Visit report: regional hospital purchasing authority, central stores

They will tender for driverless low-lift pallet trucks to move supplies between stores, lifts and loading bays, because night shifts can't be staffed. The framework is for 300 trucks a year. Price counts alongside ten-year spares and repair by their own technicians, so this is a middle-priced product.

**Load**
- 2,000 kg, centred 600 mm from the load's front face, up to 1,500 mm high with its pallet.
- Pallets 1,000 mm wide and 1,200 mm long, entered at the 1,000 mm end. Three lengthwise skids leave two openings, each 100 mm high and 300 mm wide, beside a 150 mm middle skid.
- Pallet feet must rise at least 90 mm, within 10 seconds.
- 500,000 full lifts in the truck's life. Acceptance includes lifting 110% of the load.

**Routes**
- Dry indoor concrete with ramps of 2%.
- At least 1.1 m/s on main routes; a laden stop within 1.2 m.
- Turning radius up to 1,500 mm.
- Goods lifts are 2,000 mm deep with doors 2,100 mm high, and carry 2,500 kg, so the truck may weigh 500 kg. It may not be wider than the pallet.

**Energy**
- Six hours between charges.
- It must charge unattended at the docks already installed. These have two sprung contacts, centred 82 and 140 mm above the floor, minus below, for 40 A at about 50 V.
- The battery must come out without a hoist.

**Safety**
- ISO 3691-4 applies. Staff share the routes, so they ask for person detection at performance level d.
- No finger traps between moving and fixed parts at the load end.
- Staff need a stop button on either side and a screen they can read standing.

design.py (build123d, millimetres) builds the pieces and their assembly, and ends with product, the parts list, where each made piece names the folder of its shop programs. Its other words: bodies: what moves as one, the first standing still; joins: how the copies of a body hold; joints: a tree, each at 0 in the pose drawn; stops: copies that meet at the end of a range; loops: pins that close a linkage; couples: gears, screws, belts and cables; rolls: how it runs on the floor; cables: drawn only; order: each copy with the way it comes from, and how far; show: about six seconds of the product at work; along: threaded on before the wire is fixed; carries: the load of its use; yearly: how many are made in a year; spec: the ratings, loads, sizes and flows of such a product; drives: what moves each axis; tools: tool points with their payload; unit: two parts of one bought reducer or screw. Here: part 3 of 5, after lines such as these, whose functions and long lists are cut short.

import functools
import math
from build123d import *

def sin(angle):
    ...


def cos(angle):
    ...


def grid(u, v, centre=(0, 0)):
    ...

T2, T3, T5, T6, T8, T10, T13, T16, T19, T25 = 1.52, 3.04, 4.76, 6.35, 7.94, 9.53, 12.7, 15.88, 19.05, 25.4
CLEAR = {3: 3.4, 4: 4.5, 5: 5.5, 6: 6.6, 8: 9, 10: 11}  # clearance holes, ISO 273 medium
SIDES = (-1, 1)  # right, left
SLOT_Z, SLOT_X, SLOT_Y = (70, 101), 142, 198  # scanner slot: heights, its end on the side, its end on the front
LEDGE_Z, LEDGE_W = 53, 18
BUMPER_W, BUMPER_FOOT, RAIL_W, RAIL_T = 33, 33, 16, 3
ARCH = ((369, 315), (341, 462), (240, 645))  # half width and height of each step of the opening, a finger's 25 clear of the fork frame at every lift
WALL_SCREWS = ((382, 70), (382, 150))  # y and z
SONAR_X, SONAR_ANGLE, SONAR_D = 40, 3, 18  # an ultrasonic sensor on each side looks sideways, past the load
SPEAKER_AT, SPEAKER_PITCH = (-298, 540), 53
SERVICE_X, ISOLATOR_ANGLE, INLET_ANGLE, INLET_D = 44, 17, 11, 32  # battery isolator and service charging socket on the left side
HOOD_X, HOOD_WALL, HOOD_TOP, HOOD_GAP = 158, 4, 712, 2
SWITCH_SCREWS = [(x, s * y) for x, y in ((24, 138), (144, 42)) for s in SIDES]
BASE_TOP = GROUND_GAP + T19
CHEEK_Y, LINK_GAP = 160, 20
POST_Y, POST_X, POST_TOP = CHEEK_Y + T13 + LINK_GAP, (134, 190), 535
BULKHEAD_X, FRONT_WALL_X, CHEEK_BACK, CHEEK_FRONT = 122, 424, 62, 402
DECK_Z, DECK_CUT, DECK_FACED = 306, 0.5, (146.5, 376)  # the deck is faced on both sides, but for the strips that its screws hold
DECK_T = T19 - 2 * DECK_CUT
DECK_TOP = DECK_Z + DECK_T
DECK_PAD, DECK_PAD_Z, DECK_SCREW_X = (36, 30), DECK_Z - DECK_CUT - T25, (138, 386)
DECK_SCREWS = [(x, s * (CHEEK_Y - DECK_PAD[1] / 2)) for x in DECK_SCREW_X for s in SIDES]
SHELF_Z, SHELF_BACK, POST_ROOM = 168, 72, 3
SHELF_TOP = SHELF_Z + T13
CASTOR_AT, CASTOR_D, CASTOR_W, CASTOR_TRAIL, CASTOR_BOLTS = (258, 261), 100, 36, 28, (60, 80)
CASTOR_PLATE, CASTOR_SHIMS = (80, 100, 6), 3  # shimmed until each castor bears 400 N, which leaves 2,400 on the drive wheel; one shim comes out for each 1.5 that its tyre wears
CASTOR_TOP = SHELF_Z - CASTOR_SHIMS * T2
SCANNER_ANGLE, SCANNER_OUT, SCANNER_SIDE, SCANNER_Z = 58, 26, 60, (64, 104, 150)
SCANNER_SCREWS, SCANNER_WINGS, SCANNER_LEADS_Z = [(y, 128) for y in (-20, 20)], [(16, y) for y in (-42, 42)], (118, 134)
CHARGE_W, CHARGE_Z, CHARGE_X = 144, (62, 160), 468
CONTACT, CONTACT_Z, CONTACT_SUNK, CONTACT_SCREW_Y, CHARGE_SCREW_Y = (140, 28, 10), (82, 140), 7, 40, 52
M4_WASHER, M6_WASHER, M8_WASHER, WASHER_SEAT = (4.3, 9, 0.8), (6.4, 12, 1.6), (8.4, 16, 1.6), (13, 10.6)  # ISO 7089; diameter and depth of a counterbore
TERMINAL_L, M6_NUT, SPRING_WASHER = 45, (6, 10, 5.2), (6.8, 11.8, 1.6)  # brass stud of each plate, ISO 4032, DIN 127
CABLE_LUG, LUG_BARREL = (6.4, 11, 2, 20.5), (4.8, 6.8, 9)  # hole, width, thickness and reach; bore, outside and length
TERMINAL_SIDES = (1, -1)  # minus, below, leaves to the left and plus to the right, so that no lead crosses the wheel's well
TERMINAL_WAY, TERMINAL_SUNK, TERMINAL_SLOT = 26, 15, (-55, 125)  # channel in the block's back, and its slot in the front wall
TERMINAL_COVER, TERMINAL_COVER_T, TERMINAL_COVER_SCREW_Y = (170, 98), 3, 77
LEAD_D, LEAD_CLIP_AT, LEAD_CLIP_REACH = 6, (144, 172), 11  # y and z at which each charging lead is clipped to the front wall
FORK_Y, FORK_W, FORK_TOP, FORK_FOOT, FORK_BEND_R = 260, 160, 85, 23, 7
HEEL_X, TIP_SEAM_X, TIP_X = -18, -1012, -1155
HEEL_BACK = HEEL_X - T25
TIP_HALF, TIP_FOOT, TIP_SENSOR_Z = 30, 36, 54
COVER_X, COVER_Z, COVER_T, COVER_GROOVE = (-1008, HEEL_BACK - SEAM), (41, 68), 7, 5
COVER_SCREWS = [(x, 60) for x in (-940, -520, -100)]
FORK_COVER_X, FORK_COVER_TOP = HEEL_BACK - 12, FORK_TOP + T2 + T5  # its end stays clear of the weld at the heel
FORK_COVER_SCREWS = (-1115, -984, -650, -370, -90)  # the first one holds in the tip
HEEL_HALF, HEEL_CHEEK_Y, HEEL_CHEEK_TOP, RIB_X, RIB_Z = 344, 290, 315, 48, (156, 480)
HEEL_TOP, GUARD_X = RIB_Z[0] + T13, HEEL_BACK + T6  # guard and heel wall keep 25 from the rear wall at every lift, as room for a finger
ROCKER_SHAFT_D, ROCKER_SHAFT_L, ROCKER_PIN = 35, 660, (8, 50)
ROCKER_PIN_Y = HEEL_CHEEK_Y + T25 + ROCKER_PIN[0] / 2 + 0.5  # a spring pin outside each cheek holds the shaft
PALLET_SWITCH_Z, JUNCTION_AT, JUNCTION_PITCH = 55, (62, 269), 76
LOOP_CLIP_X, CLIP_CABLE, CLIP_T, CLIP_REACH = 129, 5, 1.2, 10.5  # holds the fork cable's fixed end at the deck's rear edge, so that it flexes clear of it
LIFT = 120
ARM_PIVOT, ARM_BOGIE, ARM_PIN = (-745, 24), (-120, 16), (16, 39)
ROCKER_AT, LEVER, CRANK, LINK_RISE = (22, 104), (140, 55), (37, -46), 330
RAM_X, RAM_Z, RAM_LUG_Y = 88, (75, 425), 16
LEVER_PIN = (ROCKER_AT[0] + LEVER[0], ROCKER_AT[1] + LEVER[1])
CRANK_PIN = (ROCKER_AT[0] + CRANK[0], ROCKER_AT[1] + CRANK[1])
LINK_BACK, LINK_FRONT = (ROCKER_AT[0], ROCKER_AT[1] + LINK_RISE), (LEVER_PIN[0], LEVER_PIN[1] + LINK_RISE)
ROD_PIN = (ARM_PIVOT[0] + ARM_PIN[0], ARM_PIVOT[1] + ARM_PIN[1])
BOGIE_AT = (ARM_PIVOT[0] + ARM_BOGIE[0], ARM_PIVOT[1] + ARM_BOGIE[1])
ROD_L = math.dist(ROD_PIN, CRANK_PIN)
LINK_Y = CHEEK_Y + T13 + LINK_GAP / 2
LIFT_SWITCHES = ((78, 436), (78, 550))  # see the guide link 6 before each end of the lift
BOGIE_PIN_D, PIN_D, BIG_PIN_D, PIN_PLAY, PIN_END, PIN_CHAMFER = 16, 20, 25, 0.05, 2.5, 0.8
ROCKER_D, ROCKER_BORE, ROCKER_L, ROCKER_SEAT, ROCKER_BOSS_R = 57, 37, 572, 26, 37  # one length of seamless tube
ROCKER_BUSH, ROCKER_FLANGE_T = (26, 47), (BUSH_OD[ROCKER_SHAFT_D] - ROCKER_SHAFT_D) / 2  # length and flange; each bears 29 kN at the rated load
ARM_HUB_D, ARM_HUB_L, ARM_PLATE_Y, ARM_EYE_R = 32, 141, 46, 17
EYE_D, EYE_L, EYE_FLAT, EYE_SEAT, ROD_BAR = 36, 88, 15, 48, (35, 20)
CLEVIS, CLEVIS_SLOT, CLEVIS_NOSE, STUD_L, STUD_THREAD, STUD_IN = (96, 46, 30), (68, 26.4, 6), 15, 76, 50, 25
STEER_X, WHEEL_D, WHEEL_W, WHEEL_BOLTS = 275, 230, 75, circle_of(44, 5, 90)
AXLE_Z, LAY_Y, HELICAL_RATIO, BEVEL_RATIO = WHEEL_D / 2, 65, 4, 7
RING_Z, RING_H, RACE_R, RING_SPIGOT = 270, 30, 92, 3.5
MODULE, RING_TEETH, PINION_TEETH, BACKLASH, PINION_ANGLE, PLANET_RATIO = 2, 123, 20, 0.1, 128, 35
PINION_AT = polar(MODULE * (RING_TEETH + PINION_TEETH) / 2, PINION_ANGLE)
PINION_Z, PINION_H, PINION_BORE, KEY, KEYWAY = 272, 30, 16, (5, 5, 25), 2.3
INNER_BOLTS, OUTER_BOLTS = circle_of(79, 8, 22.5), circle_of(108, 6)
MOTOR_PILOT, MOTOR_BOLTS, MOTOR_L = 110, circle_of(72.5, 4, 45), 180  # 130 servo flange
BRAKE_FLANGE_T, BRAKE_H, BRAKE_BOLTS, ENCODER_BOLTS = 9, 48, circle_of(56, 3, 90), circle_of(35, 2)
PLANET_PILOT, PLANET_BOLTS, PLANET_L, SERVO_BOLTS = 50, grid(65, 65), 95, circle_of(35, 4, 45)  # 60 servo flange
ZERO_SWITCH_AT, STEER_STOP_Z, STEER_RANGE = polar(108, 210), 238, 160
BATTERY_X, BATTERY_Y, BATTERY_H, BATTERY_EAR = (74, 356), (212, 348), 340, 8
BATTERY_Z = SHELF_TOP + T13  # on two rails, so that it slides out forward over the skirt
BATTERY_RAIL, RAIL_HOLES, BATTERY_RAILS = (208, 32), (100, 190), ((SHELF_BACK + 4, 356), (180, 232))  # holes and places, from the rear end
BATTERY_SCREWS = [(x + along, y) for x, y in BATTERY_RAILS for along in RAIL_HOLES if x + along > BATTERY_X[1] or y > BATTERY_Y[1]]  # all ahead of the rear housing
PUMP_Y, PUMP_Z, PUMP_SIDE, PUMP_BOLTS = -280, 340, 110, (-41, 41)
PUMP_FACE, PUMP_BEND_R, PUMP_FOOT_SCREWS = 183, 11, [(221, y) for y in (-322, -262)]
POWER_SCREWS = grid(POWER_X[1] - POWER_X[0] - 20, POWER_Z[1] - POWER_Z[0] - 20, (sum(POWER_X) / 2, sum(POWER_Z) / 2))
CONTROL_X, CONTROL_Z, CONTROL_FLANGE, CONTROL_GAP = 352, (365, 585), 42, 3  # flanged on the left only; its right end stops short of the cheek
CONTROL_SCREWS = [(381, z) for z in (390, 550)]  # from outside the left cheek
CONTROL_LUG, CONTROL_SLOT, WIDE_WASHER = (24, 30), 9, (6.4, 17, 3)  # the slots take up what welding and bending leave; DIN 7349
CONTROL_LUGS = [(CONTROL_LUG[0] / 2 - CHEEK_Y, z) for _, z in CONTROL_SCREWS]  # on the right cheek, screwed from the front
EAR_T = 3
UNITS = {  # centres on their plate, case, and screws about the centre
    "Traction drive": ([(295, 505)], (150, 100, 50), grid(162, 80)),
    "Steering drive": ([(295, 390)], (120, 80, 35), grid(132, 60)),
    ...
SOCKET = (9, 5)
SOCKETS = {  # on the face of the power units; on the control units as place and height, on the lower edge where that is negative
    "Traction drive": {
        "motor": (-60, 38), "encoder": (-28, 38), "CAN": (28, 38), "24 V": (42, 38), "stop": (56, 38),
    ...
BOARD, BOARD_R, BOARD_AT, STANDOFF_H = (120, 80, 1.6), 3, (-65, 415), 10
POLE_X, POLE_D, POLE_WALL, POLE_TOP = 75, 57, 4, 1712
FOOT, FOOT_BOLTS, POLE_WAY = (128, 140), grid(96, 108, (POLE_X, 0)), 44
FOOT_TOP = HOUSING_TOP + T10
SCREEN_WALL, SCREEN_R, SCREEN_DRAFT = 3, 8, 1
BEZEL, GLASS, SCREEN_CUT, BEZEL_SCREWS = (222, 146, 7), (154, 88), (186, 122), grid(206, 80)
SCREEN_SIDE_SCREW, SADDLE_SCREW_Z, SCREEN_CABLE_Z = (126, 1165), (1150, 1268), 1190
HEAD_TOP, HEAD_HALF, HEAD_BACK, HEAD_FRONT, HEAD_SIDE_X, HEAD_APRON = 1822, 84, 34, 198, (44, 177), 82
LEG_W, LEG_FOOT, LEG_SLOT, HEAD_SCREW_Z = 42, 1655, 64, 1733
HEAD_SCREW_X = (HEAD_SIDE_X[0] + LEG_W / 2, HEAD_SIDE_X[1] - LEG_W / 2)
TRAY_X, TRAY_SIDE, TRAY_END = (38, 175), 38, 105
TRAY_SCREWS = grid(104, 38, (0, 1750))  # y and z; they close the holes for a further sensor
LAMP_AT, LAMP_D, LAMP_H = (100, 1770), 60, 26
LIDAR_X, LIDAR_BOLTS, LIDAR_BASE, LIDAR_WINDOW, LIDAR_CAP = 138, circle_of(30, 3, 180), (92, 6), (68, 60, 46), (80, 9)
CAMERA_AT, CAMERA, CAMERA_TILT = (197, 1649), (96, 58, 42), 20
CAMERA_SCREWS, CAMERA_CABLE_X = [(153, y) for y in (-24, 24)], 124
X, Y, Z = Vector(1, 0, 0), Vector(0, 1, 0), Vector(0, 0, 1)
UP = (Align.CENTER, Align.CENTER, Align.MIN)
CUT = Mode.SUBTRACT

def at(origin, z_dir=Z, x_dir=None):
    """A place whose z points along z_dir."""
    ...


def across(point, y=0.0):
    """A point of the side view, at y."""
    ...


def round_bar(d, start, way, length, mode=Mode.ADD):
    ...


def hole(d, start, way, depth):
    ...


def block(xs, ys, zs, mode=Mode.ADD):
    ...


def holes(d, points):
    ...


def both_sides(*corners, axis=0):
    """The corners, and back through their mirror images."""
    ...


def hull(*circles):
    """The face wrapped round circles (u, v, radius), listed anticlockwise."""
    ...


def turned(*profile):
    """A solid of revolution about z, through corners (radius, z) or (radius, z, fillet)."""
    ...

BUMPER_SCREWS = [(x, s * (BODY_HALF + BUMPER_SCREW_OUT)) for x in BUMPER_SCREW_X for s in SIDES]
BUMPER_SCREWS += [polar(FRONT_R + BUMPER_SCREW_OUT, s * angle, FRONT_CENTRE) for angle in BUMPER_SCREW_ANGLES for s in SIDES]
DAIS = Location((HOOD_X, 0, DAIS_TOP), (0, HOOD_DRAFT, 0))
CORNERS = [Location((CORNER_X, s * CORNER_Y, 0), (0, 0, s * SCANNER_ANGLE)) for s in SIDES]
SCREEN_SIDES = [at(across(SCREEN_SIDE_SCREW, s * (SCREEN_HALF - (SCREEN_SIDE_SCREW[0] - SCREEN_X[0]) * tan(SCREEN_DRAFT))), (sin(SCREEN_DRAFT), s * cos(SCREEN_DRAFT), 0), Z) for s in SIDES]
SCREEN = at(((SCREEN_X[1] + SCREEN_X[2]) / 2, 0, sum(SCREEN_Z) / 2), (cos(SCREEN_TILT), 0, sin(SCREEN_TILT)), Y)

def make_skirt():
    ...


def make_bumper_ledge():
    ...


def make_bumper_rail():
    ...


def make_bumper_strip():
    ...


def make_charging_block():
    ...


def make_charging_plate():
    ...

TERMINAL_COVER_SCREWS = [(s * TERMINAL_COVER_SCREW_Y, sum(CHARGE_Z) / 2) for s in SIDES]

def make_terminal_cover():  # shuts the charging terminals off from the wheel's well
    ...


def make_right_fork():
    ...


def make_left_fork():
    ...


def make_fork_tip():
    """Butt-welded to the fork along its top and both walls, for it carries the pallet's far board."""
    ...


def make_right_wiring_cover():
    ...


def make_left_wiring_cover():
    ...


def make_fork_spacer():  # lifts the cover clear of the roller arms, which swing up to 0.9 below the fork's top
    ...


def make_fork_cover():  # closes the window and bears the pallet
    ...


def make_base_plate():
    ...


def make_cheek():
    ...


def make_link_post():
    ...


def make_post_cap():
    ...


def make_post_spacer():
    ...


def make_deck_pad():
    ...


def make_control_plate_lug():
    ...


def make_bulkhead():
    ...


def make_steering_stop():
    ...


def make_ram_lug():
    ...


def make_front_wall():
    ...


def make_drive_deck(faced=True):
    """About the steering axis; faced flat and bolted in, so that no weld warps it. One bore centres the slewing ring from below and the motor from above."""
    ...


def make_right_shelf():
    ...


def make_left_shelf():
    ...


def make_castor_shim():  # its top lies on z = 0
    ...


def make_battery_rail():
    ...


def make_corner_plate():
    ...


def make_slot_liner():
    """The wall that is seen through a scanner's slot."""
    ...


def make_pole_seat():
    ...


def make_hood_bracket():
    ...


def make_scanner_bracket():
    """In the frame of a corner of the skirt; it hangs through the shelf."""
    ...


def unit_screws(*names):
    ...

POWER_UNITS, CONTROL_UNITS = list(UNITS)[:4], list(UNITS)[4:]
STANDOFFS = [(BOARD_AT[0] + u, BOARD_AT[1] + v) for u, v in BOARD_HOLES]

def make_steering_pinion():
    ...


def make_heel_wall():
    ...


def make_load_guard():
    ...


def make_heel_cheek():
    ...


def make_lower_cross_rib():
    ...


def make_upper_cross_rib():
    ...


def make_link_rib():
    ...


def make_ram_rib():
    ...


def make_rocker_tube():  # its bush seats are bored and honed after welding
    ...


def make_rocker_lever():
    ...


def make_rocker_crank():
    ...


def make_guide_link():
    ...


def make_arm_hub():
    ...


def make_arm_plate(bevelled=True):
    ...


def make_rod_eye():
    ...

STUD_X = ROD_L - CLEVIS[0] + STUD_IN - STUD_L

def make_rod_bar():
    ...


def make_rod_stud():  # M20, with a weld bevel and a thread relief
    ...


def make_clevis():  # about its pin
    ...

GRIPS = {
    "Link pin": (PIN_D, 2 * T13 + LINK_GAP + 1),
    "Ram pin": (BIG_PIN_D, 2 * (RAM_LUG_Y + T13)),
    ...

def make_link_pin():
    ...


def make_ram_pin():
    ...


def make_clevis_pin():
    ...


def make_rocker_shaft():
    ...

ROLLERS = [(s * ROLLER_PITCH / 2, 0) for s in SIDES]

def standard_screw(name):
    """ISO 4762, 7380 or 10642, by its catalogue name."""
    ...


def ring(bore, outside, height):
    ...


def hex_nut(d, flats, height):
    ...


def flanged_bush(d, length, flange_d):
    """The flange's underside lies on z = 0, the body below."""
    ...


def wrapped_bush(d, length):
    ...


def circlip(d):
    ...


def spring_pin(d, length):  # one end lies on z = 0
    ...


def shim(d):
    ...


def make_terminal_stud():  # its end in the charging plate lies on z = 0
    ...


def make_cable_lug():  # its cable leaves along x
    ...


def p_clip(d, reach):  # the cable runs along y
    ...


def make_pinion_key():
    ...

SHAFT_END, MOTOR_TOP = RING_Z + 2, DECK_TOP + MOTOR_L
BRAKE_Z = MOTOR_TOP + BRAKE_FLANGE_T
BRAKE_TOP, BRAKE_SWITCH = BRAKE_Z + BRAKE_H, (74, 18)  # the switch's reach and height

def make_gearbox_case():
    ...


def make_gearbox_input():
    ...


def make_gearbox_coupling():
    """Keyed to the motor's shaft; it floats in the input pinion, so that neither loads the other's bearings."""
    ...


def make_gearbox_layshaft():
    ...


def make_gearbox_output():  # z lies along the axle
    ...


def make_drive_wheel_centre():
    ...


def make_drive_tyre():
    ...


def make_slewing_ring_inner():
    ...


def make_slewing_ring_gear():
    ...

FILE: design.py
def make_traction_motor_stator():
    with BuildPart() as stator:
        with BuildSketch(Plane.XY.offset(DECK_TOP)):
            RectangleRounded(130, 130, 12)
            holes(CLEAR[8], MOTOR_BOLTS)
        extrude(amount=12)
        add(turned((0, DECK_TOP - 5), (MOTOR_PILOT / 2 - 1, DECK_TOP - 5), (MOTOR_PILOT / 2 - 0.03, DECK_TOP - 4), (MOTOR_PILOT / 2 - 0.03, DECK_TOP + 2), (63, DECK_TOP + 2), (63, MOTOR_TOP), (0, MOTOR_TOP)))
        block((-28, 28), (-88, -55), (MOTOR_TOP - 70, MOTOR_TOP - 20))  # terminal box
        hole(25.1, (0, 0, DECK_Z), Z, 300)
        hole(71, (0, 0, DECK_TOP + 44), Z, 92)
        for x, y in BRAKE_BOLTS:
            hole(6, (x, y, MOTOR_TOP), -Z, 16)
    return stator.part


def make_traction_motor_rotor():
    low, high, end = DECK_TOP + 45, DECK_TOP + 135, BRAKE_TOP + 4
    with BuildPart() as rotor:
        add(turned((0, SHAFT_END), (10, SHAFT_END), (10.99, SHAFT_END + 1), (10.99, DECK_Z + 10), (12.5, DECK_Z + 10), (12.5, low), (35, low), (35, high), (12.5, high), (12.5, MOTOR_TOP), (9.5, MOTOR_TOP), (9.5, end), (0, end)))
        block((0, 13.5), (-3, 3), (SHAFT_END + 2, SHAFT_END + 28))  # keys
        block((0, 12), (-3, 3), (BRAKE_Z + 2, BRAKE_Z + 18))
    return rotor.part


def make_brake_flange():
    """The steel face that the disc rubs on, for the motor's end cover is aluminium."""
    with BuildPart() as plate:
        with BuildSketch():
            Circle(64)
            Circle(20, mode=CUT)
            holes(CLEAR[6], BRAKE_BOLTS)
        extrude(amount=BRAKE_FLANGE_T)
    return plate.part


def make_brake_body():
    with BuildPart() as body:
        add(turned((19, 9.2), (64, 9.2), (64, 16), (62, 16), (62, 17), (64, 17), (64, BRAKE_H), (19, BRAKE_H)))
        block((-78, -60), (-12, 12), (20, BRAKE_H - 4))  # hand release: it is held while a dead truck is pushed, and springs back
        add(Pos(-71, 0, BRAKE_H - 4) * turned((0, 0), (4, 0), (4, 36), (9, 40), (9, 56, 6), (0, 56)))
        with Locations(at((0, 60, BRAKE_SWITCH[1]), Y)):  # microswitch on the armature, which tells whether the brake is open
            Box(20, 14, BRAKE_SWITCH[0] - 60, align=UP)
        for x, y in BRAKE_BOLTS:
            round_bar(10, (x, y, 0), Z, 10)
            hole(CLEAR[6], (x, y, 0), Z, BRAKE_H)
        for x, y in ENCODER_BOLTS:
            hole(4, (x, y, BRAKE_H), -Z, 10)
    return body.part


def make_brake_disc():
    with BuildPart() as disc:
        add(turned((9.5, 0.1), (49, 0.1), (49, 9.1), (17, 9.1), (17, 20), (9.5, 20)))
        block((0, 12.3), (-3, 3), (0, 20), CUT)
    return disc.part


def make_traction_encoder():
    with BuildPart() as encoder:
        with BuildSketch():
            SlotOverall(82, 30)
            holes(CLEAR[4], ENCODER_BOLTS)
        extrude(amount=EAR_T)
        Cylinder(28, 24, align=UP)
        Cylinder(10.5, 5, align=UP, mode=CUT)  # reads the magnet in the shaft's end
    return encoder.part


KEY_Z = PINION_Z + PINION_H / 2
PLANET_TOP = DECK_TOP + PLANET_L


def make_steering_gearbox_case():
    with BuildPart() as case:
        with BuildSketch(Plane.XY.offset(DECK_TOP)):
            RectangleRounded(80, 80, 7)
            holes(CLEAR[6], PLANET_BOLTS)
        extrude(amount=10)
        round_bar(PLANET_PILOT - 0.06, (0, 0, DECK_TOP), -Z, 5)
        round_bar(62, (0, 0, DECK_TOP), Z, PLANET_L)
        with BuildSketch(Plane.XY.offset(PLANET_TOP)):
            RectangleRounded(60, 60, 6)
            holes(5, SERVO_BOLTS)
        extrude(amount=-14)
        hole(22.1, (0, 0, DECK_Z), Z, 60)
        hole(50, (0, 0, DECK_TOP + 19.5), Z, 31)
        hole(25, (0, 0, DECK_TOP + 40), Z, PLANET_L)
        hole(42, (0, 0, DECK_TOP + 56), Z, 9)
        hole(PLANET_PILOT, (0, 0, PLANET_TOP), -Z, 4)
    return case.part


def make_steering_gearbox_output():
    low, top = PINION_Z + 0.5, PINION_Z + PINION_H
    with BuildPart() as shaft:
        add(turned((0, low), (PINION_BORE / 2 - 0.5, low), (PINION_BORE / 2 - 0.01, low + 0.5), (PINION_BORE / 2 - 0.01, top), (11, top), (11, DECK_TOP + 20), (24.5, DECK_TOP + 20), (24.5, DECK_TOP + 50), (6.5, DECK_TOP + 50), (6.5, DECK_TOP + 26), (0, DECK_TOP + 26)))
        with BuildSketch(Plane.YZ.offset(PINION_BORE / 2 - 3)):
            with Locations((0, KEY_Z)):
                SlotOverall(KEY[2], KEY[0] - 0.02, rotation=90)  # P9
        extrude(amount=KEY[1], mode=CUT)
        hole(5, (0, 0, low), Z, 14)
    return shaft.part


def make_steering_gearbox_input():
    with BuildPart() as sun:
        add(turned((0, DECK_TOP + 26.5), (6, DECK_TOP + 26.5), (6, DECK_TOP + 52), (12.45, DECK_TOP + 52), (12.45, PLANET_TOP - 6), (7, PLANET_TOP - 6), (7, PLANET_TOP - 32), (0, PLANET_TOP - 32)))
        add(Pos(0, 0, DECK_TOP + 56.05) * ring(20, 41, 8.9))  # its bearing
        block((0, 9.3), (-2.5, 2.5), (PLANET_TOP - 32, PLANET_TOP), CUT)
    return sun.part


def make_steering_motor_stator():
    with BuildPart() as stator:
        with BuildSketch():
            RectangleRounded(60, 60, 6)
            holes(CLEAR[5], SERVO_BOLTS)
        extrude(amount=8)
        round_bar(PLANET_PILOT - 0.06, (0, 0, 0), -Z, 3)
        add(turned((0, 0), (29.5, 0), (29.5, 92), (27, 92), (27, 118, 4), (0, 118)))  # the encoder sits in the narrower end
        block((20, 42), (-14, 14), (62, 88))
        hole(15.1, (0, 0, -3), Z, 103)
        hole(33, (0, 0, 21), Z, 50)
    return stator.part


def make_steering_motor_rotor():
    with BuildPart() as rotor:
        add(turned((0, -30), (6.5, -30), (6.99, -29.5), (6.99, -4), (7.5, -4), (7.5, 22), (16, 22), (16, 70), (7.5, 70), (7.5, 99), (0, 99)))
        block((0, 9), (-2.5, 2.5), (-27, -9))
    return rotor.part


def make_castor_plate():  # its top lies on z = 0
    with BuildPart() as plate:
        with BuildSketch():
            RectangleRounded(*CASTOR_PLATE[:2], 9)
            holes(CLEAR[8], grid(*CASTOR_BOLTS))
        extrude(amount=-CASTOR_PLATE[2])
        add(turned((0, -6), (33, -6), (33, -14), (10, -14), (10, -22), (18, -22), (18, -26), (0, -26)))  # ball race and king pin
    return plate.part


CASTOR_AXLE = (-CASTOR_TRAIL, CASTOR_D / 2 - CASTOR_TOP)


def make_castor_fork():
    gap = CASTOR_W / 2 + 2
    with BuildPart() as fork:
        add(turned((10.05, -14.05), (34, -14.05), (34, -32), (0, -32), (0, -26.5), (18.5, -26.5), (18.5, -21.95), (10.05, -21.95)))
        with BuildSketch(Plane.XZ):  # swing arms
            add(hull((*CASTOR_AXLE, 15), (24, -62, 12), (18, -38, 8), (-4, -38, 8)))
        extrude(amount=gap + 5, both=True)
        block((-60, 60), (-gap, gap), (-SHELF_Z, -32), CUT)
        round_bar(28, (-10, 0, -32), -Z, 24)  # spring of cellular polyurethane
        block((-24, 30), (-gap, gap), (-61, -56))
        round_bar(15, across(CASTOR_AXLE, -gap - 8), Y, 2 * gap + 16)
    return fork.part


def make_castor_wheel():
    return turned(*both_sides((7.55, CASTOR_W / 2 + 1.8), (16, CASTOR_W / 2 + 1.8), (20, 10), (34, 10), (38, CASTOR_W / 2), (CASTOR_D / 2, CASTOR_W / 2, 5), axis=1))


# ---- Hydraulics and supply

RAM_BORE, RAM_ROD, RAM_TUBE, RAM_BARREL, RAM_STROKE, RAM_PORT = 50, 30, 60, 275, LIFT, (-48, 62)
HOSE_BEND_R = 100  # EN 853 1SN, DN6


def ram_eye(z):
    round_bar(50, (0, 0.5 - RAM_LUG_Y, z), Y, 2 * RAM_LUG_Y - 1)


def make_cylinder_barrel():
    with BuildPart() as barrel:
        ram_eye(0)
        block((-18, 18), (0.5 - RAM_LUG_Y, RAM_LUG_Y - 0.5), (0, 34))
        add(turned((0, 32), (RAM_TUBE / 2 - 3, 32), (RAM_TUBE / 2, 35), (RAM_TUBE / 2, RAM_BARREL - 6), (24, RAM_BARREL - 6), (24, RAM_BARREL), (0, RAM_BARREL)))
        block((-11, 11), (RAM_PORT[0] - 11, -20), (RAM_PORT[1] - 11, RAM_PORT[1] + 11))  # G1/4 port with its burst valve and elbow
        round_bar(19, (0, *RAM_PORT), Z, 33)
        hole(RAM_BORE, (0, 0, 57), Z, RAM_STROKE + 36)
        hole(RAM_ROD + 0.1, (0, 0, 60), Z, RAM_BARREL)
        hole(BIG_PIN_D + 0.05, (0, -RAM_LUG_Y, 0), Y, 2 * RAM_LUG_Y)
    return barrel.part


def make_cylinder_rod():
    reach = RAM_Z[1] - RAM_Z[0]
    with BuildPart() as rod:
        round_bar(RAM_BORE - 0.1, (0, 0, 57), Z, 36)
        round_bar(RAM_ROD, (0, 0, 60), Z, reach - 76)
        ram_eye(reach)
        hole(BIG_PIN_D + 0.05, (0, -RAM_LUG_Y, reach), Y, 2 * RAM_LUG_Y)
    return rod.part


def make_power_pack():  # about the middle of its manifold
    half = PUMP_SIDE / 2
    with BuildPart() as pack:
        Box(PUMP_SIDE, PUMP_SIDE, 60)
        fillet(pack.edges().filter_by(Axis.Z), 4)
        add(turned((0, -150), (half - 3, -150, 14), (half - 3, -30), (0, -30)))  # tank
        add(turned((0, 30), (45, 30), (45, 170, 8), (0, 170)))  # motor
        for y in (-20, 20):
            round_bar(8, (0, y, 170), Z, 10)  # terminals
        round_bar(19, (RAM_X - PUMP_FACE + half, half, 0), Y, 10)  # G1/4 port
        round_bar(34, (0, -half, 0), -Y, 30)  # lowering valve
        for y in PUMP_BOLTS:
            hole(10, (half, y, 0), -X, 22)
    return pack.part


def make_battery():
    with BuildPart() as battery:
        block(BATTERY_X, BATTERY_Y, (0, BATTERY_H))
        fillet(battery.edges().filter_by(Axis.Z), 10)
        for x, y in BATTERY_SCREWS:  # ears
            xs, ys = ((x - 15, x + 15), (BATTERY_Y[1], y + 10)) if y > BATTERY_Y[1] else ((BATTERY_X[1], x + 10), (y - 10, y + 10))
            block(xs, ys, (0, BATTERY_EAR))
            hole(CLEAR[8], (x, y, 0), Z, BATTERY_EAR)
        block((196, 306), (220, 260), (BATTERY_H, BATTERY_H + 15))  # plug
        for x in (BATTERY_X[0] + 26, BATTERY_X[1] - 26):  # handles
            with BuildSketch(Plane.YZ.offset(x)):
                with Locations((sum(BATTERY_Y) / 2, BATTERY_H)):
                    RectangleRounded(106, 72, 14)
                    RectangleRounded(90, 56, 6, mode=CUT)
            extrude(amount=6, both=True)
    return battery.part


def make_battery_isolator():  # its key stands outside; the nut seats on z = 0
    with BuildPart() as isolator:
        add(turned((0, 12), (11, 12), (11, -T3 - 0.33), (22, -T3 - 0.33), (22, -40, 3), (0, -40)))
        with BuildSketch(Plane.XZ):
            add(hull((0, 12, 5), (0, 28, 10)))
        extrude(amount=2.5, both=True)
    return isolator.part


def make_service_socket():  # with its cap on
    r = INLET_D / 2
    return turned((0, 12), (r + 3, 12, 3), (r + 3, 3), (r + 5, 3), (r + 5, 0), (r, 0), (r, -14), (r - 1, -14), (r - 1, -40), (0, -40))


def socket_seat(name, which):
    """Where a socket stands on its unit, and the way that it looks."""
    (_, width, height), (u, v) = UNITS[name][1], SOCKETS[name][which]
    edge = math.copysign(1, v)
    return (Vector(u, v, height), Z) if name in POWER_UNITS else (Vector(u, edge * width / 2, abs(v)), Y * edge)


def mounted_unit(name, fins=0):
    """A case on a base plate with screw holes; it stands on z = 0."""
    _, (length, width, height), screws = UNITS[name]
    with BuildPart() as unit:
        with BuildSketch():
            RectangleRounded(max(length, 2 * max(u for u, _ in screws) + 10), max(width, 2 * max(v for _, v in screws) + 10), 3)
            holes(CLEAR[4], screws)
        extrude(amount=EAR_T)
        with BuildSketch():
            RectangleRounded(length, width, 3)
        extrude(amount=height)
        if fins:
            with Locations((0, 0, height)), GridLocations(length / (fins + 1), 0, fins, 1):
                Box(length / (fins + 1) / 2, width / 4, 10, mode=CUT)
        for which in SOCKETS[name]:
            round_bar(SOCKET[0], *socket_seat(name, which), SOCKET[1])
    return unit.part


def make_junction_box():
    with BuildPart() as box:
        with BuildSketch():
            RectangleRounded(30, JUNCTION_PITCH + 12, 5)
            holes(CLEAR[4], [(0, s * JUNCTION_PITCH / 2) for s in SIDES])
        extrude(amount=EAR_T)
        Box(60, JUNCTION_PITCH - 16, 22, align=UP)
    return box.part


# ---- Sensors, lamps and controls; those in a panel seat on z = 0 and face +z


def make_proximity_switch():  # M12 x 1, its face on z = 0
    return turned((0, 0), (6, 0), (6, -38), (4.5, -38), (4.5, -42), (0, -42))


def grommet(d, bore, outside):
    """For a hole of d in 3 mm sheet, whose face lies on z = 0."""
    r, inner, rim = d / 2, bore / 2, outside / 2
    return turned((inner, 2), (rim, 2, 0.8), (rim, 0), (r, 0), (r, -T3), (rim, -T3), (rim, -T3 - 2, 0.8), (inner, -T3 - 2))


def make_ultrasonic_sensor():
    return turned((0, 2), (11, 2, 1), (11, 0), (SONAR_D / 2, 0), (SONAR_D / 2, -36), (0, -36))


def make_speaker():
    with BuildPart() as speaker:
        with BuildSketch():
            RectangleRounded(SPEAKER_PITCH + 13, SPEAKER_PITCH + 13, 6)
            holes(4, grid(SPEAKER_PITCH, SPEAKER_PITCH))
        extrude(amount=-5)
        add(turned((0, -5), (30, -5), (18, -18), (22, -18), (22, -33), (0, -33)))
        with Locations(at((0, 0, 0), -Z)):
            Cone(28, 10, 10, align=UP, mode=CUT)
    return speaker.part


def make_scanner_body():  # hangs head down, in the frame of a corner of the skirt
    with BuildPart() as body:
        with BuildSketch(Plane.XY.offset(SCANNER_Z[1])):
            with Locations((SCANNER_OUT, 0)):
                RectangleRounded(SCANNER_SIDE, SCANNER_SIDE, 5)
        extrude(amount=SCANNER_Z[2] - SCANNER_Z[1])
        for y, z in SCANNER_SCREWS:
            hole(4, (SCANNER_OUT - SCANNER_SIDE / 2, y, z), X, 8)
    return body.part


def make_scanner_window():
    return turned((0, SCANNER_Z[0]), (18, SCANNER_Z[0], 3), (20, SCANNER_Z[1]), (0, SCANNER_Z[1]))


def panel_body(length):
    """The M22 barrel and contacts behind a panel."""
    return [(11, 0), (11, -14), (10, -14), (10, -length), (0, -length)]


def make_stop_button_body():
    return turned((0, 9), (15, 9), (15, 0), *panel_body(40))


def make_stop_button_head():
    return turned((0, 9), (21, 9), (23, 12), (23, 30, 6), (0, 32))


def make_key_switch():
    with BuildPart() as switch:
        add(turned((0, 16), (11, 16, 2), (12, 9), (16, 7), (16, 0), *panel_body(34)))
        with BuildSketch(Plane.XZ):
            add(hull((0, 14, 4), (0, 29, 8)))
        extrude(amount=1.5, both=True)
    return switch.part


def make_push_button():
    return turned((0, 16), (11, 16, 2), (11, 12), (14.5, 12, 2), (14.5, 0), *panel_body(34))


def make_pilot_lamp():
    return turned((0, 4), (13, 3, 2), (13, 0), *panel_body(28))

def make_antenna():
    return turned((0, 42), (2, 42, 1), (2.5, 20), (14, 16, 5), (15, 0), *panel_body(20))


def make_turn_lamp():
    return turned((0, LAMP_H), (LAMP_D / 2 - 1, LAMP_H, 7), (LAMP_D / 2, 0), *panel_body(18))


def make_touch_panel():
    with BuildPart() as panel:
        with BuildSketch():
            RectangleRounded(*BEZEL[:2], 8)
        extrude(amount=BEZEL[2])
        chamfer(panel.edges().group_by(Axis.Z)[-1], 2.5)
        with BuildSketch():
            RectangleRounded(SCREEN_CUT[0] - 2, SCREEN_CUT[1] - 2, 4)
        extrude(amount=-22)
        with Locations((0, 0, BEZEL[2] - 3)):
            Box(*GLASS, 3, align=UP, mode=CUT)
        for u, v in BEZEL_SCREWS:
            hole(4, (u, v, 0), Z, 6)
    return panel.part


def make_touch_glass():
    with BuildPart() as glass:
        with Locations((0, 0, BEZEL[2] - 3)):
            Box(*GLASS, 1.5, align=UP)
    return glass.part


def make_lidar_base():
    d, high = LIDAR_BASE
    with BuildPart() as base:
        add(turned((0, 0), (d / 2, 0), (d / 2, high - 2), (LIDAR_WINDOW[0] / 2, high + 2), (0, high + 2)))
        round_bar(16, (0, 0, 0), -Z, 10)  # plug
        for x, y in LIDAR_BOLTS:
            hole(4, (x, y, 0), Z, 7)
    return base.part


def make_lidar_window():
    low, high, tall = LIDAR_WINDOW
    return turned((0, 0), (low / 2, 0), (high / 2, tall), (0, tall))


def make_lidar_cap():
    d, high = LIDAR_CAP
    return turned((0, 0), (d / 2, 0), (d / 2, 3), (d / 4, high, 30), (0, high))


def make_depth_camera():  # about its pivots, looking along +z
    width, height, depth = CAMERA
    with BuildPart() as camera:
        with BuildSketch(Plane.XY.offset(-depth / 2)):
            SlotOverall(width - 4, height)
        extrude(amount=depth)
        fillet(camera.edges().group_by(Axis.Z)[0], 10)
        fillet(camera.edges().group_by(Axis.Z)[-1], 3)
        round_bar(18, (-width / 2, 0, 0), X, width)
        for s in SIDES:
            hole(6, (s * width / 2, 0, 0), X * -s, 12)
            with Locations(at((s * 19, 0, depth / 2), -Z)):
                Cone(16, 11, 6, align=UP, mode=CUT)
            with Locations((s * 19, 0, depth / 2 - 12)):
                Sphere(11)  # lens
    return camera.part


# ---- Places. Of a pair, the right one comes first.


def moved(point, y=0.0):
    return Pos(across(point, y))


def pivot(point, y=0.0, way=1):
    """A place on a cross axis, with z toward the left or the right."""
    return at(across(point, y), Y * way)


def faces_of(centres, half):
    """Places on both sides of cross axes (point, y), half from their middle and looking outward."""
    return [pivot(point, y + k * half, k) for point, y in centres for k in SIDES]


def down(points, z, place=Location()):
    return [place * Pos(x, y, z) for x, y in points]


def up(points, z, place=Location()):
    return [place * at((x, y, z), -Z) for x, y in points]


def on_forks(point):
    return [(point, s * FORK_Y) for s in SIDES]


def on_links(*points):
    return [(point, s * LINK_Y) for point in points for s in SIDES]


def clips(centres, pin):
    return faces_of(centres, GRIPS[pin][1] / 2 + 0.25)


def power(point, height=0.0):
    return pivot(point, -CHEEK_Y - T13 - T6 - height, -1)


def control(point, height=0.0):
    return at((CONTROL_X + T5 + height, *point), X)


STEER = Pos(STEER_X, 0, 0)
WHEEL = STEER * pivot((0, AXLE_Z))
PLANET = STEER * Pos(*PINION_AT, 0)
PINION = PLANET * Rot(0, 0, PINION_ANGLE + 180)
CASTORS = [Pos(CASTOR_AT[0], s * CASTOR_AT[1], CASTOR_TOP) for s in SIDES]
ROD_SLOPE = math.degrees(math.asin((CRANK_PIN[1] - ROD_PIN[1]) / ROD_L))
RODS = [Location(across(ROD_PIN, s * FORK_Y), (0, -ROD_SLOPE, 0)) for s in SIDES]
AXLES = [((BOGIE_AT[0] + x, BOGIE_AT[1]), s * FORK_Y) for s in SIDES for x, _ in ROLLERS]
LINK_PINS, RAM_PINS = on_links(LEVER_PIN, LINK_FRONT, LINK_BACK), [((RAM_X, z), 0) for z in RAM_Z]
PLATE_YS = [s * (y + T13 / 2) for y in (CHEEK_Y, POST_Y) for s in SIDES]
PACK = Pos(PUMP_FACE - PUMP_SIDE / 2, PUMP_Y, PUMP_Z)
CAMERA_PLACE = at(across(CAMERA_AT), (cos(CAMERA_TILT), 0, -sin(CAMERA_TILT)), Y)
HEAD_SCREWS = [pivot((x, HEAD_SCREW_Z), s * HEAD_HALF, s) for s in SIDES for x in HEAD_SCREW_X]
LAMPS = faces_of([(LAMP_AT, 0)], HEAD_HALF)
SWITCHES = {  # the face of each threaded sensor, and how far behind it its lock nut bears
    "Steering zero switch": ([STEER * at((*ZERO_SWITCH_AT, DECK_Z - 2.5), -Z)], DECK_T + 2.5),
    "Lift switch": ([pivot(point, 0.5 - CHEEK_Y - T13, -1) for point in LIFT_SWITCHES], T13 - 0.5),
    "Tip photo sensor": ([at((TIP_X + 0.5, s * FORK_Y, TIP_SENSOR_Z), -X) for s in SIDES], T6 - 0.5),
    "Pallet switch": ([at((HEEL_BACK + 0.5, 0, PALLET_SWITCH_Z), -X)], T25 - 0.5),
}
CHARGE_BACK, SCANNER_BACK, SADDLE_FRONT = FRONT_WALL_X + T6, SCANNER_OUT - SCANNER_SIDE / 2 - T3, POLE_X + POLE_D / 2 + T3
TERMINALS, CONTACT_SCREWS = ([at((CHARGE_BACK + TERMINAL_SUNK, way * s * CONTACT_SCREW_Y, z), -X, Y * s) for s, z in zip(TERMINAL_SIDES, CONTACT_Z)] for way in (1, -1))
LUG_SEAT = M6_WASHER[2] + M6_NUT[2]  # a cable's lug is clamped between two brass nuts, with no plastic in the stack
BLOCK_SCREWS = [at((CHARGE_X - WASHER_SEAT[1], s * CHARGE_SCREW_Y, sum(CHARGE_Z) / 2), X) for s in SIDES]
ON_WASHER = Pos(0, 0, M6_WASHER[2])
LOOP_CLIP = Location((LOOP_CLIP_X, JUNCTION_AT[0], DECK_TOP + DECK_CUT), (0, 0, -90))
CLIP_SCREW = LOOP_CLIP * Pos(CLIP_REACH, 0, 2 * CLIP_T + 0.2)
LEAD_CLIPS = [at((FRONT_WALL_X, s * LEAD_CLIP_AT[0], LEAD_CLIP_AT[1]), -X, Y * -s) for s in SIDES]
WELL_SCREWS = [*[clip * Pos(LEAD_CLIP_REACH, 0, 2 * CLIP_T + 0.2) for clip in LEAD_CLIPS], *[at((FRONT_WALL_X - TERMINAL_COVER_T, *point), -X) for point in TERMINAL_COVER_SCREWS]]
CASTOR_SCREWS = [place for castor in CASTORS for place in up(grid(*CASTOR_BOLTS), -CASTOR_PLATE[2], castor)]
CONTROL_SIDE_SCREWS = [pivot(point, CHEEK_Y + T13) for point in CONTROL_SCREWS]

SCREWS = {  # standard, and where each one bears; all carry a thread-locking patch
    "Bumper screw": ("ISO4762 M5x8", up(BUMPER_SCREWS, LEDGE_Z - RAIL_T)),
    "Wall screw": ("ISO7380 M6x10", [at((0, s * y, z), -X) for y, z in WALL_SCREWS for s in SIDES]),
    "Speaker screw": ("ISO7380 M4x8", [at((0, y, z), -X) for y, z in grid(SPEAKER_PITCH, SPEAKER_PITCH, SPEAKER_AT)]),
    "Switch plate screw": ("ISO7380 M5x12", down(SWITCH_SCREWS, T3, DAIS)),
    "Contact screw": ("ISO4762 M6x25", [place * ON_WASHER for place in CONTACT_SCREWS]),
    "Block screw": ("ISO4762 M6x35", [place * ON_WASHER for place in BLOCK_SCREWS]),
    "Front wall screw": ("ISO4762 M4x10", [place * Pos(0, 0, M4_WASHER[2]) for place in WELL_SCREWS]),
    "Scanner screw": ("ISO4762 M4x10", [corner * at((SCANNER_BACK, y, z), -X) for corner in CORNERS for y, z in SCANNER_SCREWS]),
    "Scanner bracket screw": ("ISO4762 M4x10", [place for corner in CORNERS for place in down(SCANNER_WINGS, SHELF_TOP + T3, corner)]),
    "Castor screw": ("ISO4762 M8x20", [place * Pos(0, 0, M8_WASHER[2]) for place in CASTOR_SCREWS]),
    "Wheel bolt": ("ISO4762 M10x25", up(WHEEL_BOLTS, -5, WHEEL)),
    "Gearbox screw": ("ISO4762 M8x35", down(OUTER_BOLTS, RING_Z + RING_H - 9, STEER)),
    "Deck screw": ("ISO4762 M10x40", down(DECK_SCREWS, DECK_TOP + DECK_CUT)),
    "Slewing ring screw": ("ISO4762 M8x35", down(INNER_BOLTS, DECK_TOP, STEER)),
    "Traction motor screw": ("ISO4762 M8x25", down(MOTOR_BOLTS, DECK_TOP + 12, STEER)),
    "Brake screw": ("ISO4762 M6x70", down(BRAKE_BOLTS, BRAKE_TOP, STEER)),
    "Encoder screw": ("ISO4762 M4x10", down(ENCODER_BOLTS, BRAKE_TOP + EAR_T, STEER)),
    "Steering gearbox screw": ("ISO4762 M6x25", down(PLANET_BOLTS, DECK_TOP + 10, PLANET)),
    "Steering motor screw": ("ISO4762 M5x20", down(SERVO_BOLTS, PLANET_TOP + 8, PLANET)),
    "Pinion screw, thread lock": ("ISO4762 M5x12", up([(0, 0)], PINION_Z - 1.2, PINION)),
    "Power pack screw": ("ISO4762 M10x25", [at((PUMP_FACE + T6, PUMP_Y + y, PUMP_Z), X) for y in PUMP_BOLTS]),
    "Pump bracket screw": ("ISO4762 M8x16", down(PUMP_FOOT_SCREWS, SHELF_TOP + T6)),
    "Clip screw": ("ISO4762 M4x10", [CLIP_SCREW * Pos(0, 0, M4_WASHER[2])]),
    "Battery screw": ("ISO4762 M8x20", down(BATTERY_SCREWS, BATTERY_Z + BATTERY_EAR)),
    "Power plate screw": ("ISO4762 M6x16", [power(point) for point in POWER_SCREWS]),
    "Control plate screw": ("ISO4762 M6x25", [place * ON_WASHER for place in CONTROL_SIDE_SCREWS]),
    "Lug screw": ("ISO4762 M6x16", [control(point, WIDE_WASHER[2]) for point in CONTROL_LUGS]),
    "Power unit screw, thread lock": ("ISO4762 M4x8", [power(point, EAR_T) for point in unit_screws(*POWER_UNITS)]),
    "Control unit screw": ("ISO4762 M4x8", [control(point, EAR_T) for point in unit_screws(*CONTROL_UNITS)]),
    "Board screw": ("ISO4762 M3x6", [control(point, STANDOFF_H + BOARD[2]) for point in STANDOFFS]),
    "Junction box screw": ("ISO4762 M4x8", [at((GUARD_X + EAR_T, JUNCTION_AT[0], JUNCTION_AT[1] + s * JUNCTION_PITCH / 2), X) for s in SIDES]),
    "Cover screw": ("ISO10642 M4x12", [pivot(point, s * (FORK_Y - FORK_W / 2 - COVER_T), -s) for s in SIDES for point in COVER_SCREWS] + down([(x, s * FORK_Y) for s in SIDES for x in FORK_COVER_SCREWS], FORK_COVER_TOP)),
    "Foot bolt": ("ISO4762 M10x25", down(FOOT_BOLTS, FOOT_TOP + 2)),
    "Saddle screw": ("ISO4762 M4x8", [at((SADDLE_FRONT, 0, z), X) for z in SADDLE_SCREW_Z]),
    "Bezel screw": ("ISO4762 M4x8", up(BEZEL_SCREWS, -SCREEN_WALL, SCREEN)),
    "Screen screw": ("ISO7380 M4x10", SCREEN_SIDES),
    "Head screw": ("ISO4762 M6x12", [place * ON_WASHER for place in HEAD_SCREWS]),
    "Tray screw": ("ISO7380 M4x8", [at((TRAY_X[1], *point), X) for point in TRAY_SCREWS]),
    "Lidar screw": ("ISO4762 M4x8", up(LIDAR_BOLTS, HEAD_TOP - T3, Pos(LIDAR_X, 0, 0))),
    "Camera bracket screw": ("ISO4762 M5x10", up(CAMERA_SCREWS, POLE_TOP - T3)),
    "Camera screw": ("ISO7380 M6x12", faces_of([(CAMERA_AT, 0)], CAMERA[0] / 2 + T3)),
}


def on_terminals(height):
    return [place * Pos(0, 0, height) for place in TERMINALS]


def screws(name):
    standard, places = SCREWS[name]
    return [place * standard_screw(standard) for place in places]


def placed(piece, places):
    return [place * piece for place in places]


def both(piece, y, z=0.0):
    return [Pos(0, s * y, z) * piece for s in SIDES]


if __name__ == "__main__":
    clip, big_clip, link_bush, eye_bush, proximity_switch = circlip(PIN_D), circlip(BIG_PIN_D), wrapped_bush(PIN_D, 15), flanged_bush(PIN_D, 21.5, 30), make_proximity_switch()
    assembly = Compound(children=[
        Location() * make_base_plate(),  # Base plate-1
        Location() * make_bulkhead(),  # Bulkhead-1
        Location() * make_steering_stop(),  # Steering stop-1
        *both(make_ram_lug(), RAM_LUG_Y + T13 / 2),  # Ram lug
        *both(make_cheek(), CHEEK_Y + T13 / 2),  # Cheek
        *placed(make_deck_pad(), down(DECK_SCREWS, DECK_PAD_Z)),  # Deck pad
        *placed(make_control_plate_lug(), [at((CONTROL_X - T10, *point), X) for point in CONTROL_LUGS]),  # Control plate lug
        Pos(STEER_X, 0, DECK_Z) * make_drive_deck(),  # Drive deck-1
        Location() * make_front_wall(),  # Front wall-1
        *both(make_link_post(), POST_Y + T13 / 2),  # Link post
        *placed(make_post_cap(), [Pos(sum(POST_X) / 2, s * (CHEEK_Y + T13 + (LINK_GAP + T13 - 5) / 2), POST_TOP) for s in SIDES]),  # Post cap
        *placed(make_post_spacer(), [Pos(sum(POST_X) / 2, s * LINK_Y, BASE_TOP + 30) for s in SIDES]),  # Post spacer
        *placed(make_slot_liner(), [Location((0, 0, (SLOT_Z[1] + BASE_TOP) / 2), (turn, 0, 0)) for turn in (180, 0)]),  # Slot liner
        Location() * make_right_shelf(),  # Right shelf-1
        Location() * make_left_shelf(),  # Left shelf-1
        *placed(make_battery_rail(), down(BATTERY_RAILS, SHELF_TOP)),  # Battery rail
        *placed(make_corner_plate(), [Location((0, -ARCH[0][0], sum(z for _, z in WALL_SCREWS)), (180, 0, 0)), Pos(0, ARCH[0][0], 0)]),  # Corner plate
        Location() * make_skirt(),  # Skirt-1
        Location() * make_bumper_ledge(),  # Bumper ledge-1
        Location() * make_pole_seat(),  # Pole seat-1
        DAIS * Pos(0, 0, -HOOD_WALL - T6) * make_hood_bracket(),  # Hood bracket-1
        Location() * make_bumper_rail(),  # Bumper rail-1
        Location() * make_bumper_strip(),  # Bumper strip-1
        Location() * make_charging_block(),  # Charging block-1
        *placed(make_charging_plate(), [at((CHARGE_X - CONTACT_SUNK, 0, z), X) for z in CONTACT_Z]),  # Charging plate
        *placed(ring(*M6_WASHER), TERMINALS + CONTACT_SCREWS + BLOCK_SCREWS),  # Contact washer
        *placed(make_terminal_stud(), [at((CHARGE_X - CONTACT_SUNK + CONTACT[2] - 1, s * CONTACT_SCREW_Y, z), X) for s, z in zip(TERMINAL_SIDES, CONTACT_Z)]),  # Terminal stud
        *placed(hex_nut(*M6_NUT), on_terminals(M6_WASHER[2]) + on_terminals(LUG_SEAT + CABLE_LUG[2] + SPRING_WASHER[2])),  # Terminal nut
        *placed(make_cable_lug(), on_terminals(LUG_SEAT)),  # Cable lug
        *placed(ring(*SPRING_WASHER), on_terminals(LUG_SEAT + CABLE_LUG[2])),  # Spring washer
        at((FRONT_WALL_X, 0, sum(CHARGE_Z) / 2), -X) * make_terminal_cover(),  # Terminal cover-1
        *placed(p_clip(LEAD_D, LEAD_CLIP_REACH), LEAD_CLIPS),  # Lead clip
        *placed(ring(*M4_WASHER), WELL_SCREWS),  # Front wall washer
        *placed(make_scanner_bracket(), CORNERS),  # Scanner bracket
        *placed(make_scanner_body(), CORNERS),  # Safety scanner
        *placed(make_scanner_window(), [corner * Pos(SCANNER_OUT, 0, 0) for corner in CORNERS]),  # Safety scanner window
        *placed(make_castor_shim(), [castor * Pos(0, 0, (CASTOR_SHIMS - k) * T2) for castor in CASTORS for k in range(CASTOR_SHIMS)]),  # Castor shim
        *placed(make_castor_plate(), CASTORS),  # Castor plate
        *placed(ring(*M8_WASHER), CASTOR_SCREWS),  # Castor washer
        *placed(make_castor_fork(), CASTORS),  # Castor fork
        *placed(make_castor_wheel(), [castor * pivot(CASTOR_AXLE) for castor in CASTORS]),  # Castor wheel
        STEER * make_slewing_ring_inner(),  # Slewing ring inner race-1
        STEER * make_slewing_ring_gear(),  # Slewing ring gear-1
        STEER * make_gearbox_case(),  # Wheel gearbox case-1
        STEER * make_gearbox_input(),  # Wheel gearbox input-1
        STEER * Pos(0, 0, RING_Z) * make_gearbox_coupling(),  # Wheel gearbox coupling-1
        STEER * Pos(0, LAY_Y, 0) * make_gearbox_layshaft(),  # Wheel gearbox layshaft-1
        WHEEL * make_gearbox_output(),  # Wheel gearbox output-1
        WHEEL * make_drive_wheel_centre(),  # Drive wheel centre-1
        WHEEL * make_drive_tyre(),  # Drive tyre-1
        STEER * make_traction_motor_stator(),  # Traction motor stator-1
        STEER * make_traction_motor_rotor(),  # Traction motor rotor-1
        STEER * Pos(0, 0, MOTOR_TOP) * make_brake_flange(),  # Brake flange-1
        STEER * Pos(0, 0, BRAKE_Z) * make_brake_body(),  # Brake body-1
        STEER * Pos(0, 0, BRAKE_Z) * make_brake_disc(),  # Brake disc-1
        STEER * Pos(0, 0, BRAKE_TOP) * make_traction_encoder(),  # Traction encoder-1
        PLANET * make_steering_gearbox_case(),  # Steering gearbox case-1
        PINION * make_steering_gearbox_output(),  # Steering gearbox output-1
        PLANET * make_steering_gearbox_input(),  # Steering gearbox input-1
        PINION * at((PINION_BORE / 2 - 3, 0, KEY_Z), X, Z) * make_pinion_key(),  # Pinion key-1
        PINION * Pos(0, 0, PINION_Z) * make_steering_pinion(),  # Steering pinion-1
        PINION * Pos(0, 0, PINION_Z - 1.2) * ring(5.3, 20, 1.2),  # Pinion washer-1
        PLANET * Pos(0, 0, PLANET_TOP) * make_steering_motor_stator(),  # Steering motor stator-1
        PLANET * Pos(0, 0, PLANET_TOP) * make_steering_motor_rotor(),  # Steering motor rotor-1
        *placed(proximity_switch, SWITCHES["Steering zero switch"][0]),  # Steering zero switch
        *placed(proximity_switch, SWITCHES["Lift switch"][0]),  # Lift switch
        Location() * make_heel_wall(),  # Heel wall-1
        Location() * make_load_guard(),  # Load guard-1
        Pos(0, -FORK_Y, 0) * make_right_fork(),  # Right fork-1
        Pos(0, FORK_Y, 0) * make_left_fork(),  # Left fork-1
        *both(make_heel_cheek(), HEEL_CHEEK_Y + T25 / 2),  # Heel cheek
        Pos(0, 0, RIB_Z[0]) * make_lower_cross_rib(),  # Lower cross rib-1
        Pos(0, 0, RIB_Z[1]) * make_upper_cross_rib(),  # Upper cross rib-1
        *placed(make_link_rib(), [Pos(0, y, 0) for y in PLATE_YS]),  # Link rib
        *both(make_ram_rib(), RAM_LUG_Y + T13 / 2),  # Ram rib
        *both(make_fork_tip(), FORK_Y),  # Fork tip
        *both(make_fork_spacer(), FORK_Y, FORK_TOP),  # Fork spacer
        *both(make_fork_cover(), FORK_Y, FORK_TOP + T2),  # Fork cover
        *placed(proximity_switch, SWITCHES["Tip photo sensor"][0]),  # Tip photo sensor
        Pos(0, FORK_W / 2 - FORK_Y, 0) * make_right_wiring_cover(),  # Right wiring cover-1
        Pos(0, FORK_Y - FORK_W / 2, 0) * make_left_wiring_cover(),  # Left wiring cover-1
        *placed(proximity_switch, SWITCHES["Pallet switch"][0]),  # Pallet switch
        *placed(hex_nut(12, 17, 4), [place * Pos(0, 0, -depth - 4) for places, depth in SWITCHES.values() for place in places]),  # Switch nut
        at((GUARD_X, *JUNCTION_AT), X) * make_junction_box(),  # Junction box-1
        LOOP_CLIP * p_clip(CLIP_CABLE, CLIP_REACH),  # Loop clip-1
        CLIP_SCREW * ring(*M4_WASHER),  # Clip washer-1
        pivot(ROCKER_AT) * make_rocker_tube(),  # Rocker tube-1
        *placed(make_rocker_lever(), [moved(*centre) for centre in on_links(ROCKER_AT)]),  # Rocker lever
        *placed(make_rocker_crank(), [moved(*centre) for centre in on_forks(ROCKER_AT)]),  # Rocker crank
        *placed(flanged_bush(ROCKER_SHAFT_D, *ROCKER_BUSH), faces_of([(ROCKER_AT, 0)], ROCKER_L / 2)),  # Rocker bush
        *placed(shim(ROCKER_SHAFT_D), faces_of([(ROCKER_AT, 0)], ROCKER_L / 2 + ROCKER_FLANGE_T)),  # Rocker shim
        *placed(link_bush, [pivot(point, y - 7.5) for point, y in on_links(LEVER_PIN)]),  # Lever bush
        *placed(shim(PIN_D), faces_of(LINK_PINS, T16 / 2)),  # Link shim
        *placed(wrapped_bush(PIN_D, 25), [pivot(point, y - 12.5) for point, y in on_forks(CRANK_PIN)]),  # Crank bush
        pivot(ROCKER_AT) * make_rocker_shaft(),  # Rocker shaft-1
        *placed(spring_pin(*ROCKER_PIN), [moved((ROCKER_AT[0], ROCKER_AT[1] + ROCKER_PIN[1] / 2), s * ROCKER_PIN_Y) for s in SIDES]),  # Rocker spring pin
        *placed(make_guide_link(), [moved(*centre) for centre in on_links(LINK_BACK)]),  # Guide link
        *placed(link_bush, [pivot(point, y - 7.5) for point, y in on_links(LINK_FRONT, LINK_BACK)]),  # Link bush
        *placed(make_link_pin(), [pivot(*centre) for centre in LINK_PINS]),  # Link pin
        *placed(clip, clips(LINK_PINS, "Link pin")),  # Link circlip
        Pos(RAM_X, 0, RAM_Z[0]) * make_cylinder_barrel(),  # Cylinder barrel-1
        Pos(RAM_X, 0, RAM_Z[0]) * make_cylinder_rod(),  # Cylinder rod-1
        *placed(make_ram_pin(), [pivot(*centre) for centre in RAM_PINS]),  # Ram pin
        *placed(big_clip, clips(RAM_PINS, "Ram pin")),  # Ram circlip
        *placed(make_rod_eye(), [rod * pivot((0, 0), -EYE_L / 2) for rod in RODS]),  # Rod eye
        *placed(make_rod_bar(), RODS),  # Push rod
        *placed(make_rod_stud(), [rod * at((STUD_X, 0, 0), X) for rod in RODS]),  # Rod stud
        *placed(hex_nut(20, 30, 10), [rod * at((ROD_L - CLEVIS[0], 0, 0), -X) for rod in RODS]),  # Lock nut
        *placed(make_clevis(), [rod * Pos(ROD_L, 0, 0) for rod in RODS]),  # Clevis
        *placed(eye_bush, faces_of(on_forks(ROD_PIN), EYE_L / 2)),  # Eye bush
        *placed(make_clevis_pin(), [pivot(*centre) for centre in on_forks(CRANK_PIN)]),  # Clevis pin
        *placed(clip, clips(on_forks(CRANK_PIN), "Clevis pin")),  # Clevis circlip
        *placed(make_arm_hub(), [pivot(point, y - ARM_HUB_L / 2) for point, y in on_forks(ARM_PIVOT)]),  # Arm hub
        *placed(make_arm_plate(), [moved(point, y + k * (ARM_PLATE_Y + T10 / 2)) for point, y in on_forks(ARM_PIVOT) for k in SIDES]),  # Arm plate
        *placed(eye_bush, faces_of(on_forks(ARM_PIVOT), ARM_HUB_L / 2)),  # Arm bush
        *placed(shim(PIN_D), faces_of(on_forks(ARM_PIVOT), ARM_HUB_L / 2 + 1.5) + faces_of(on_forks(ARM_PIVOT), FORK_W / 2)),  # Arm shim
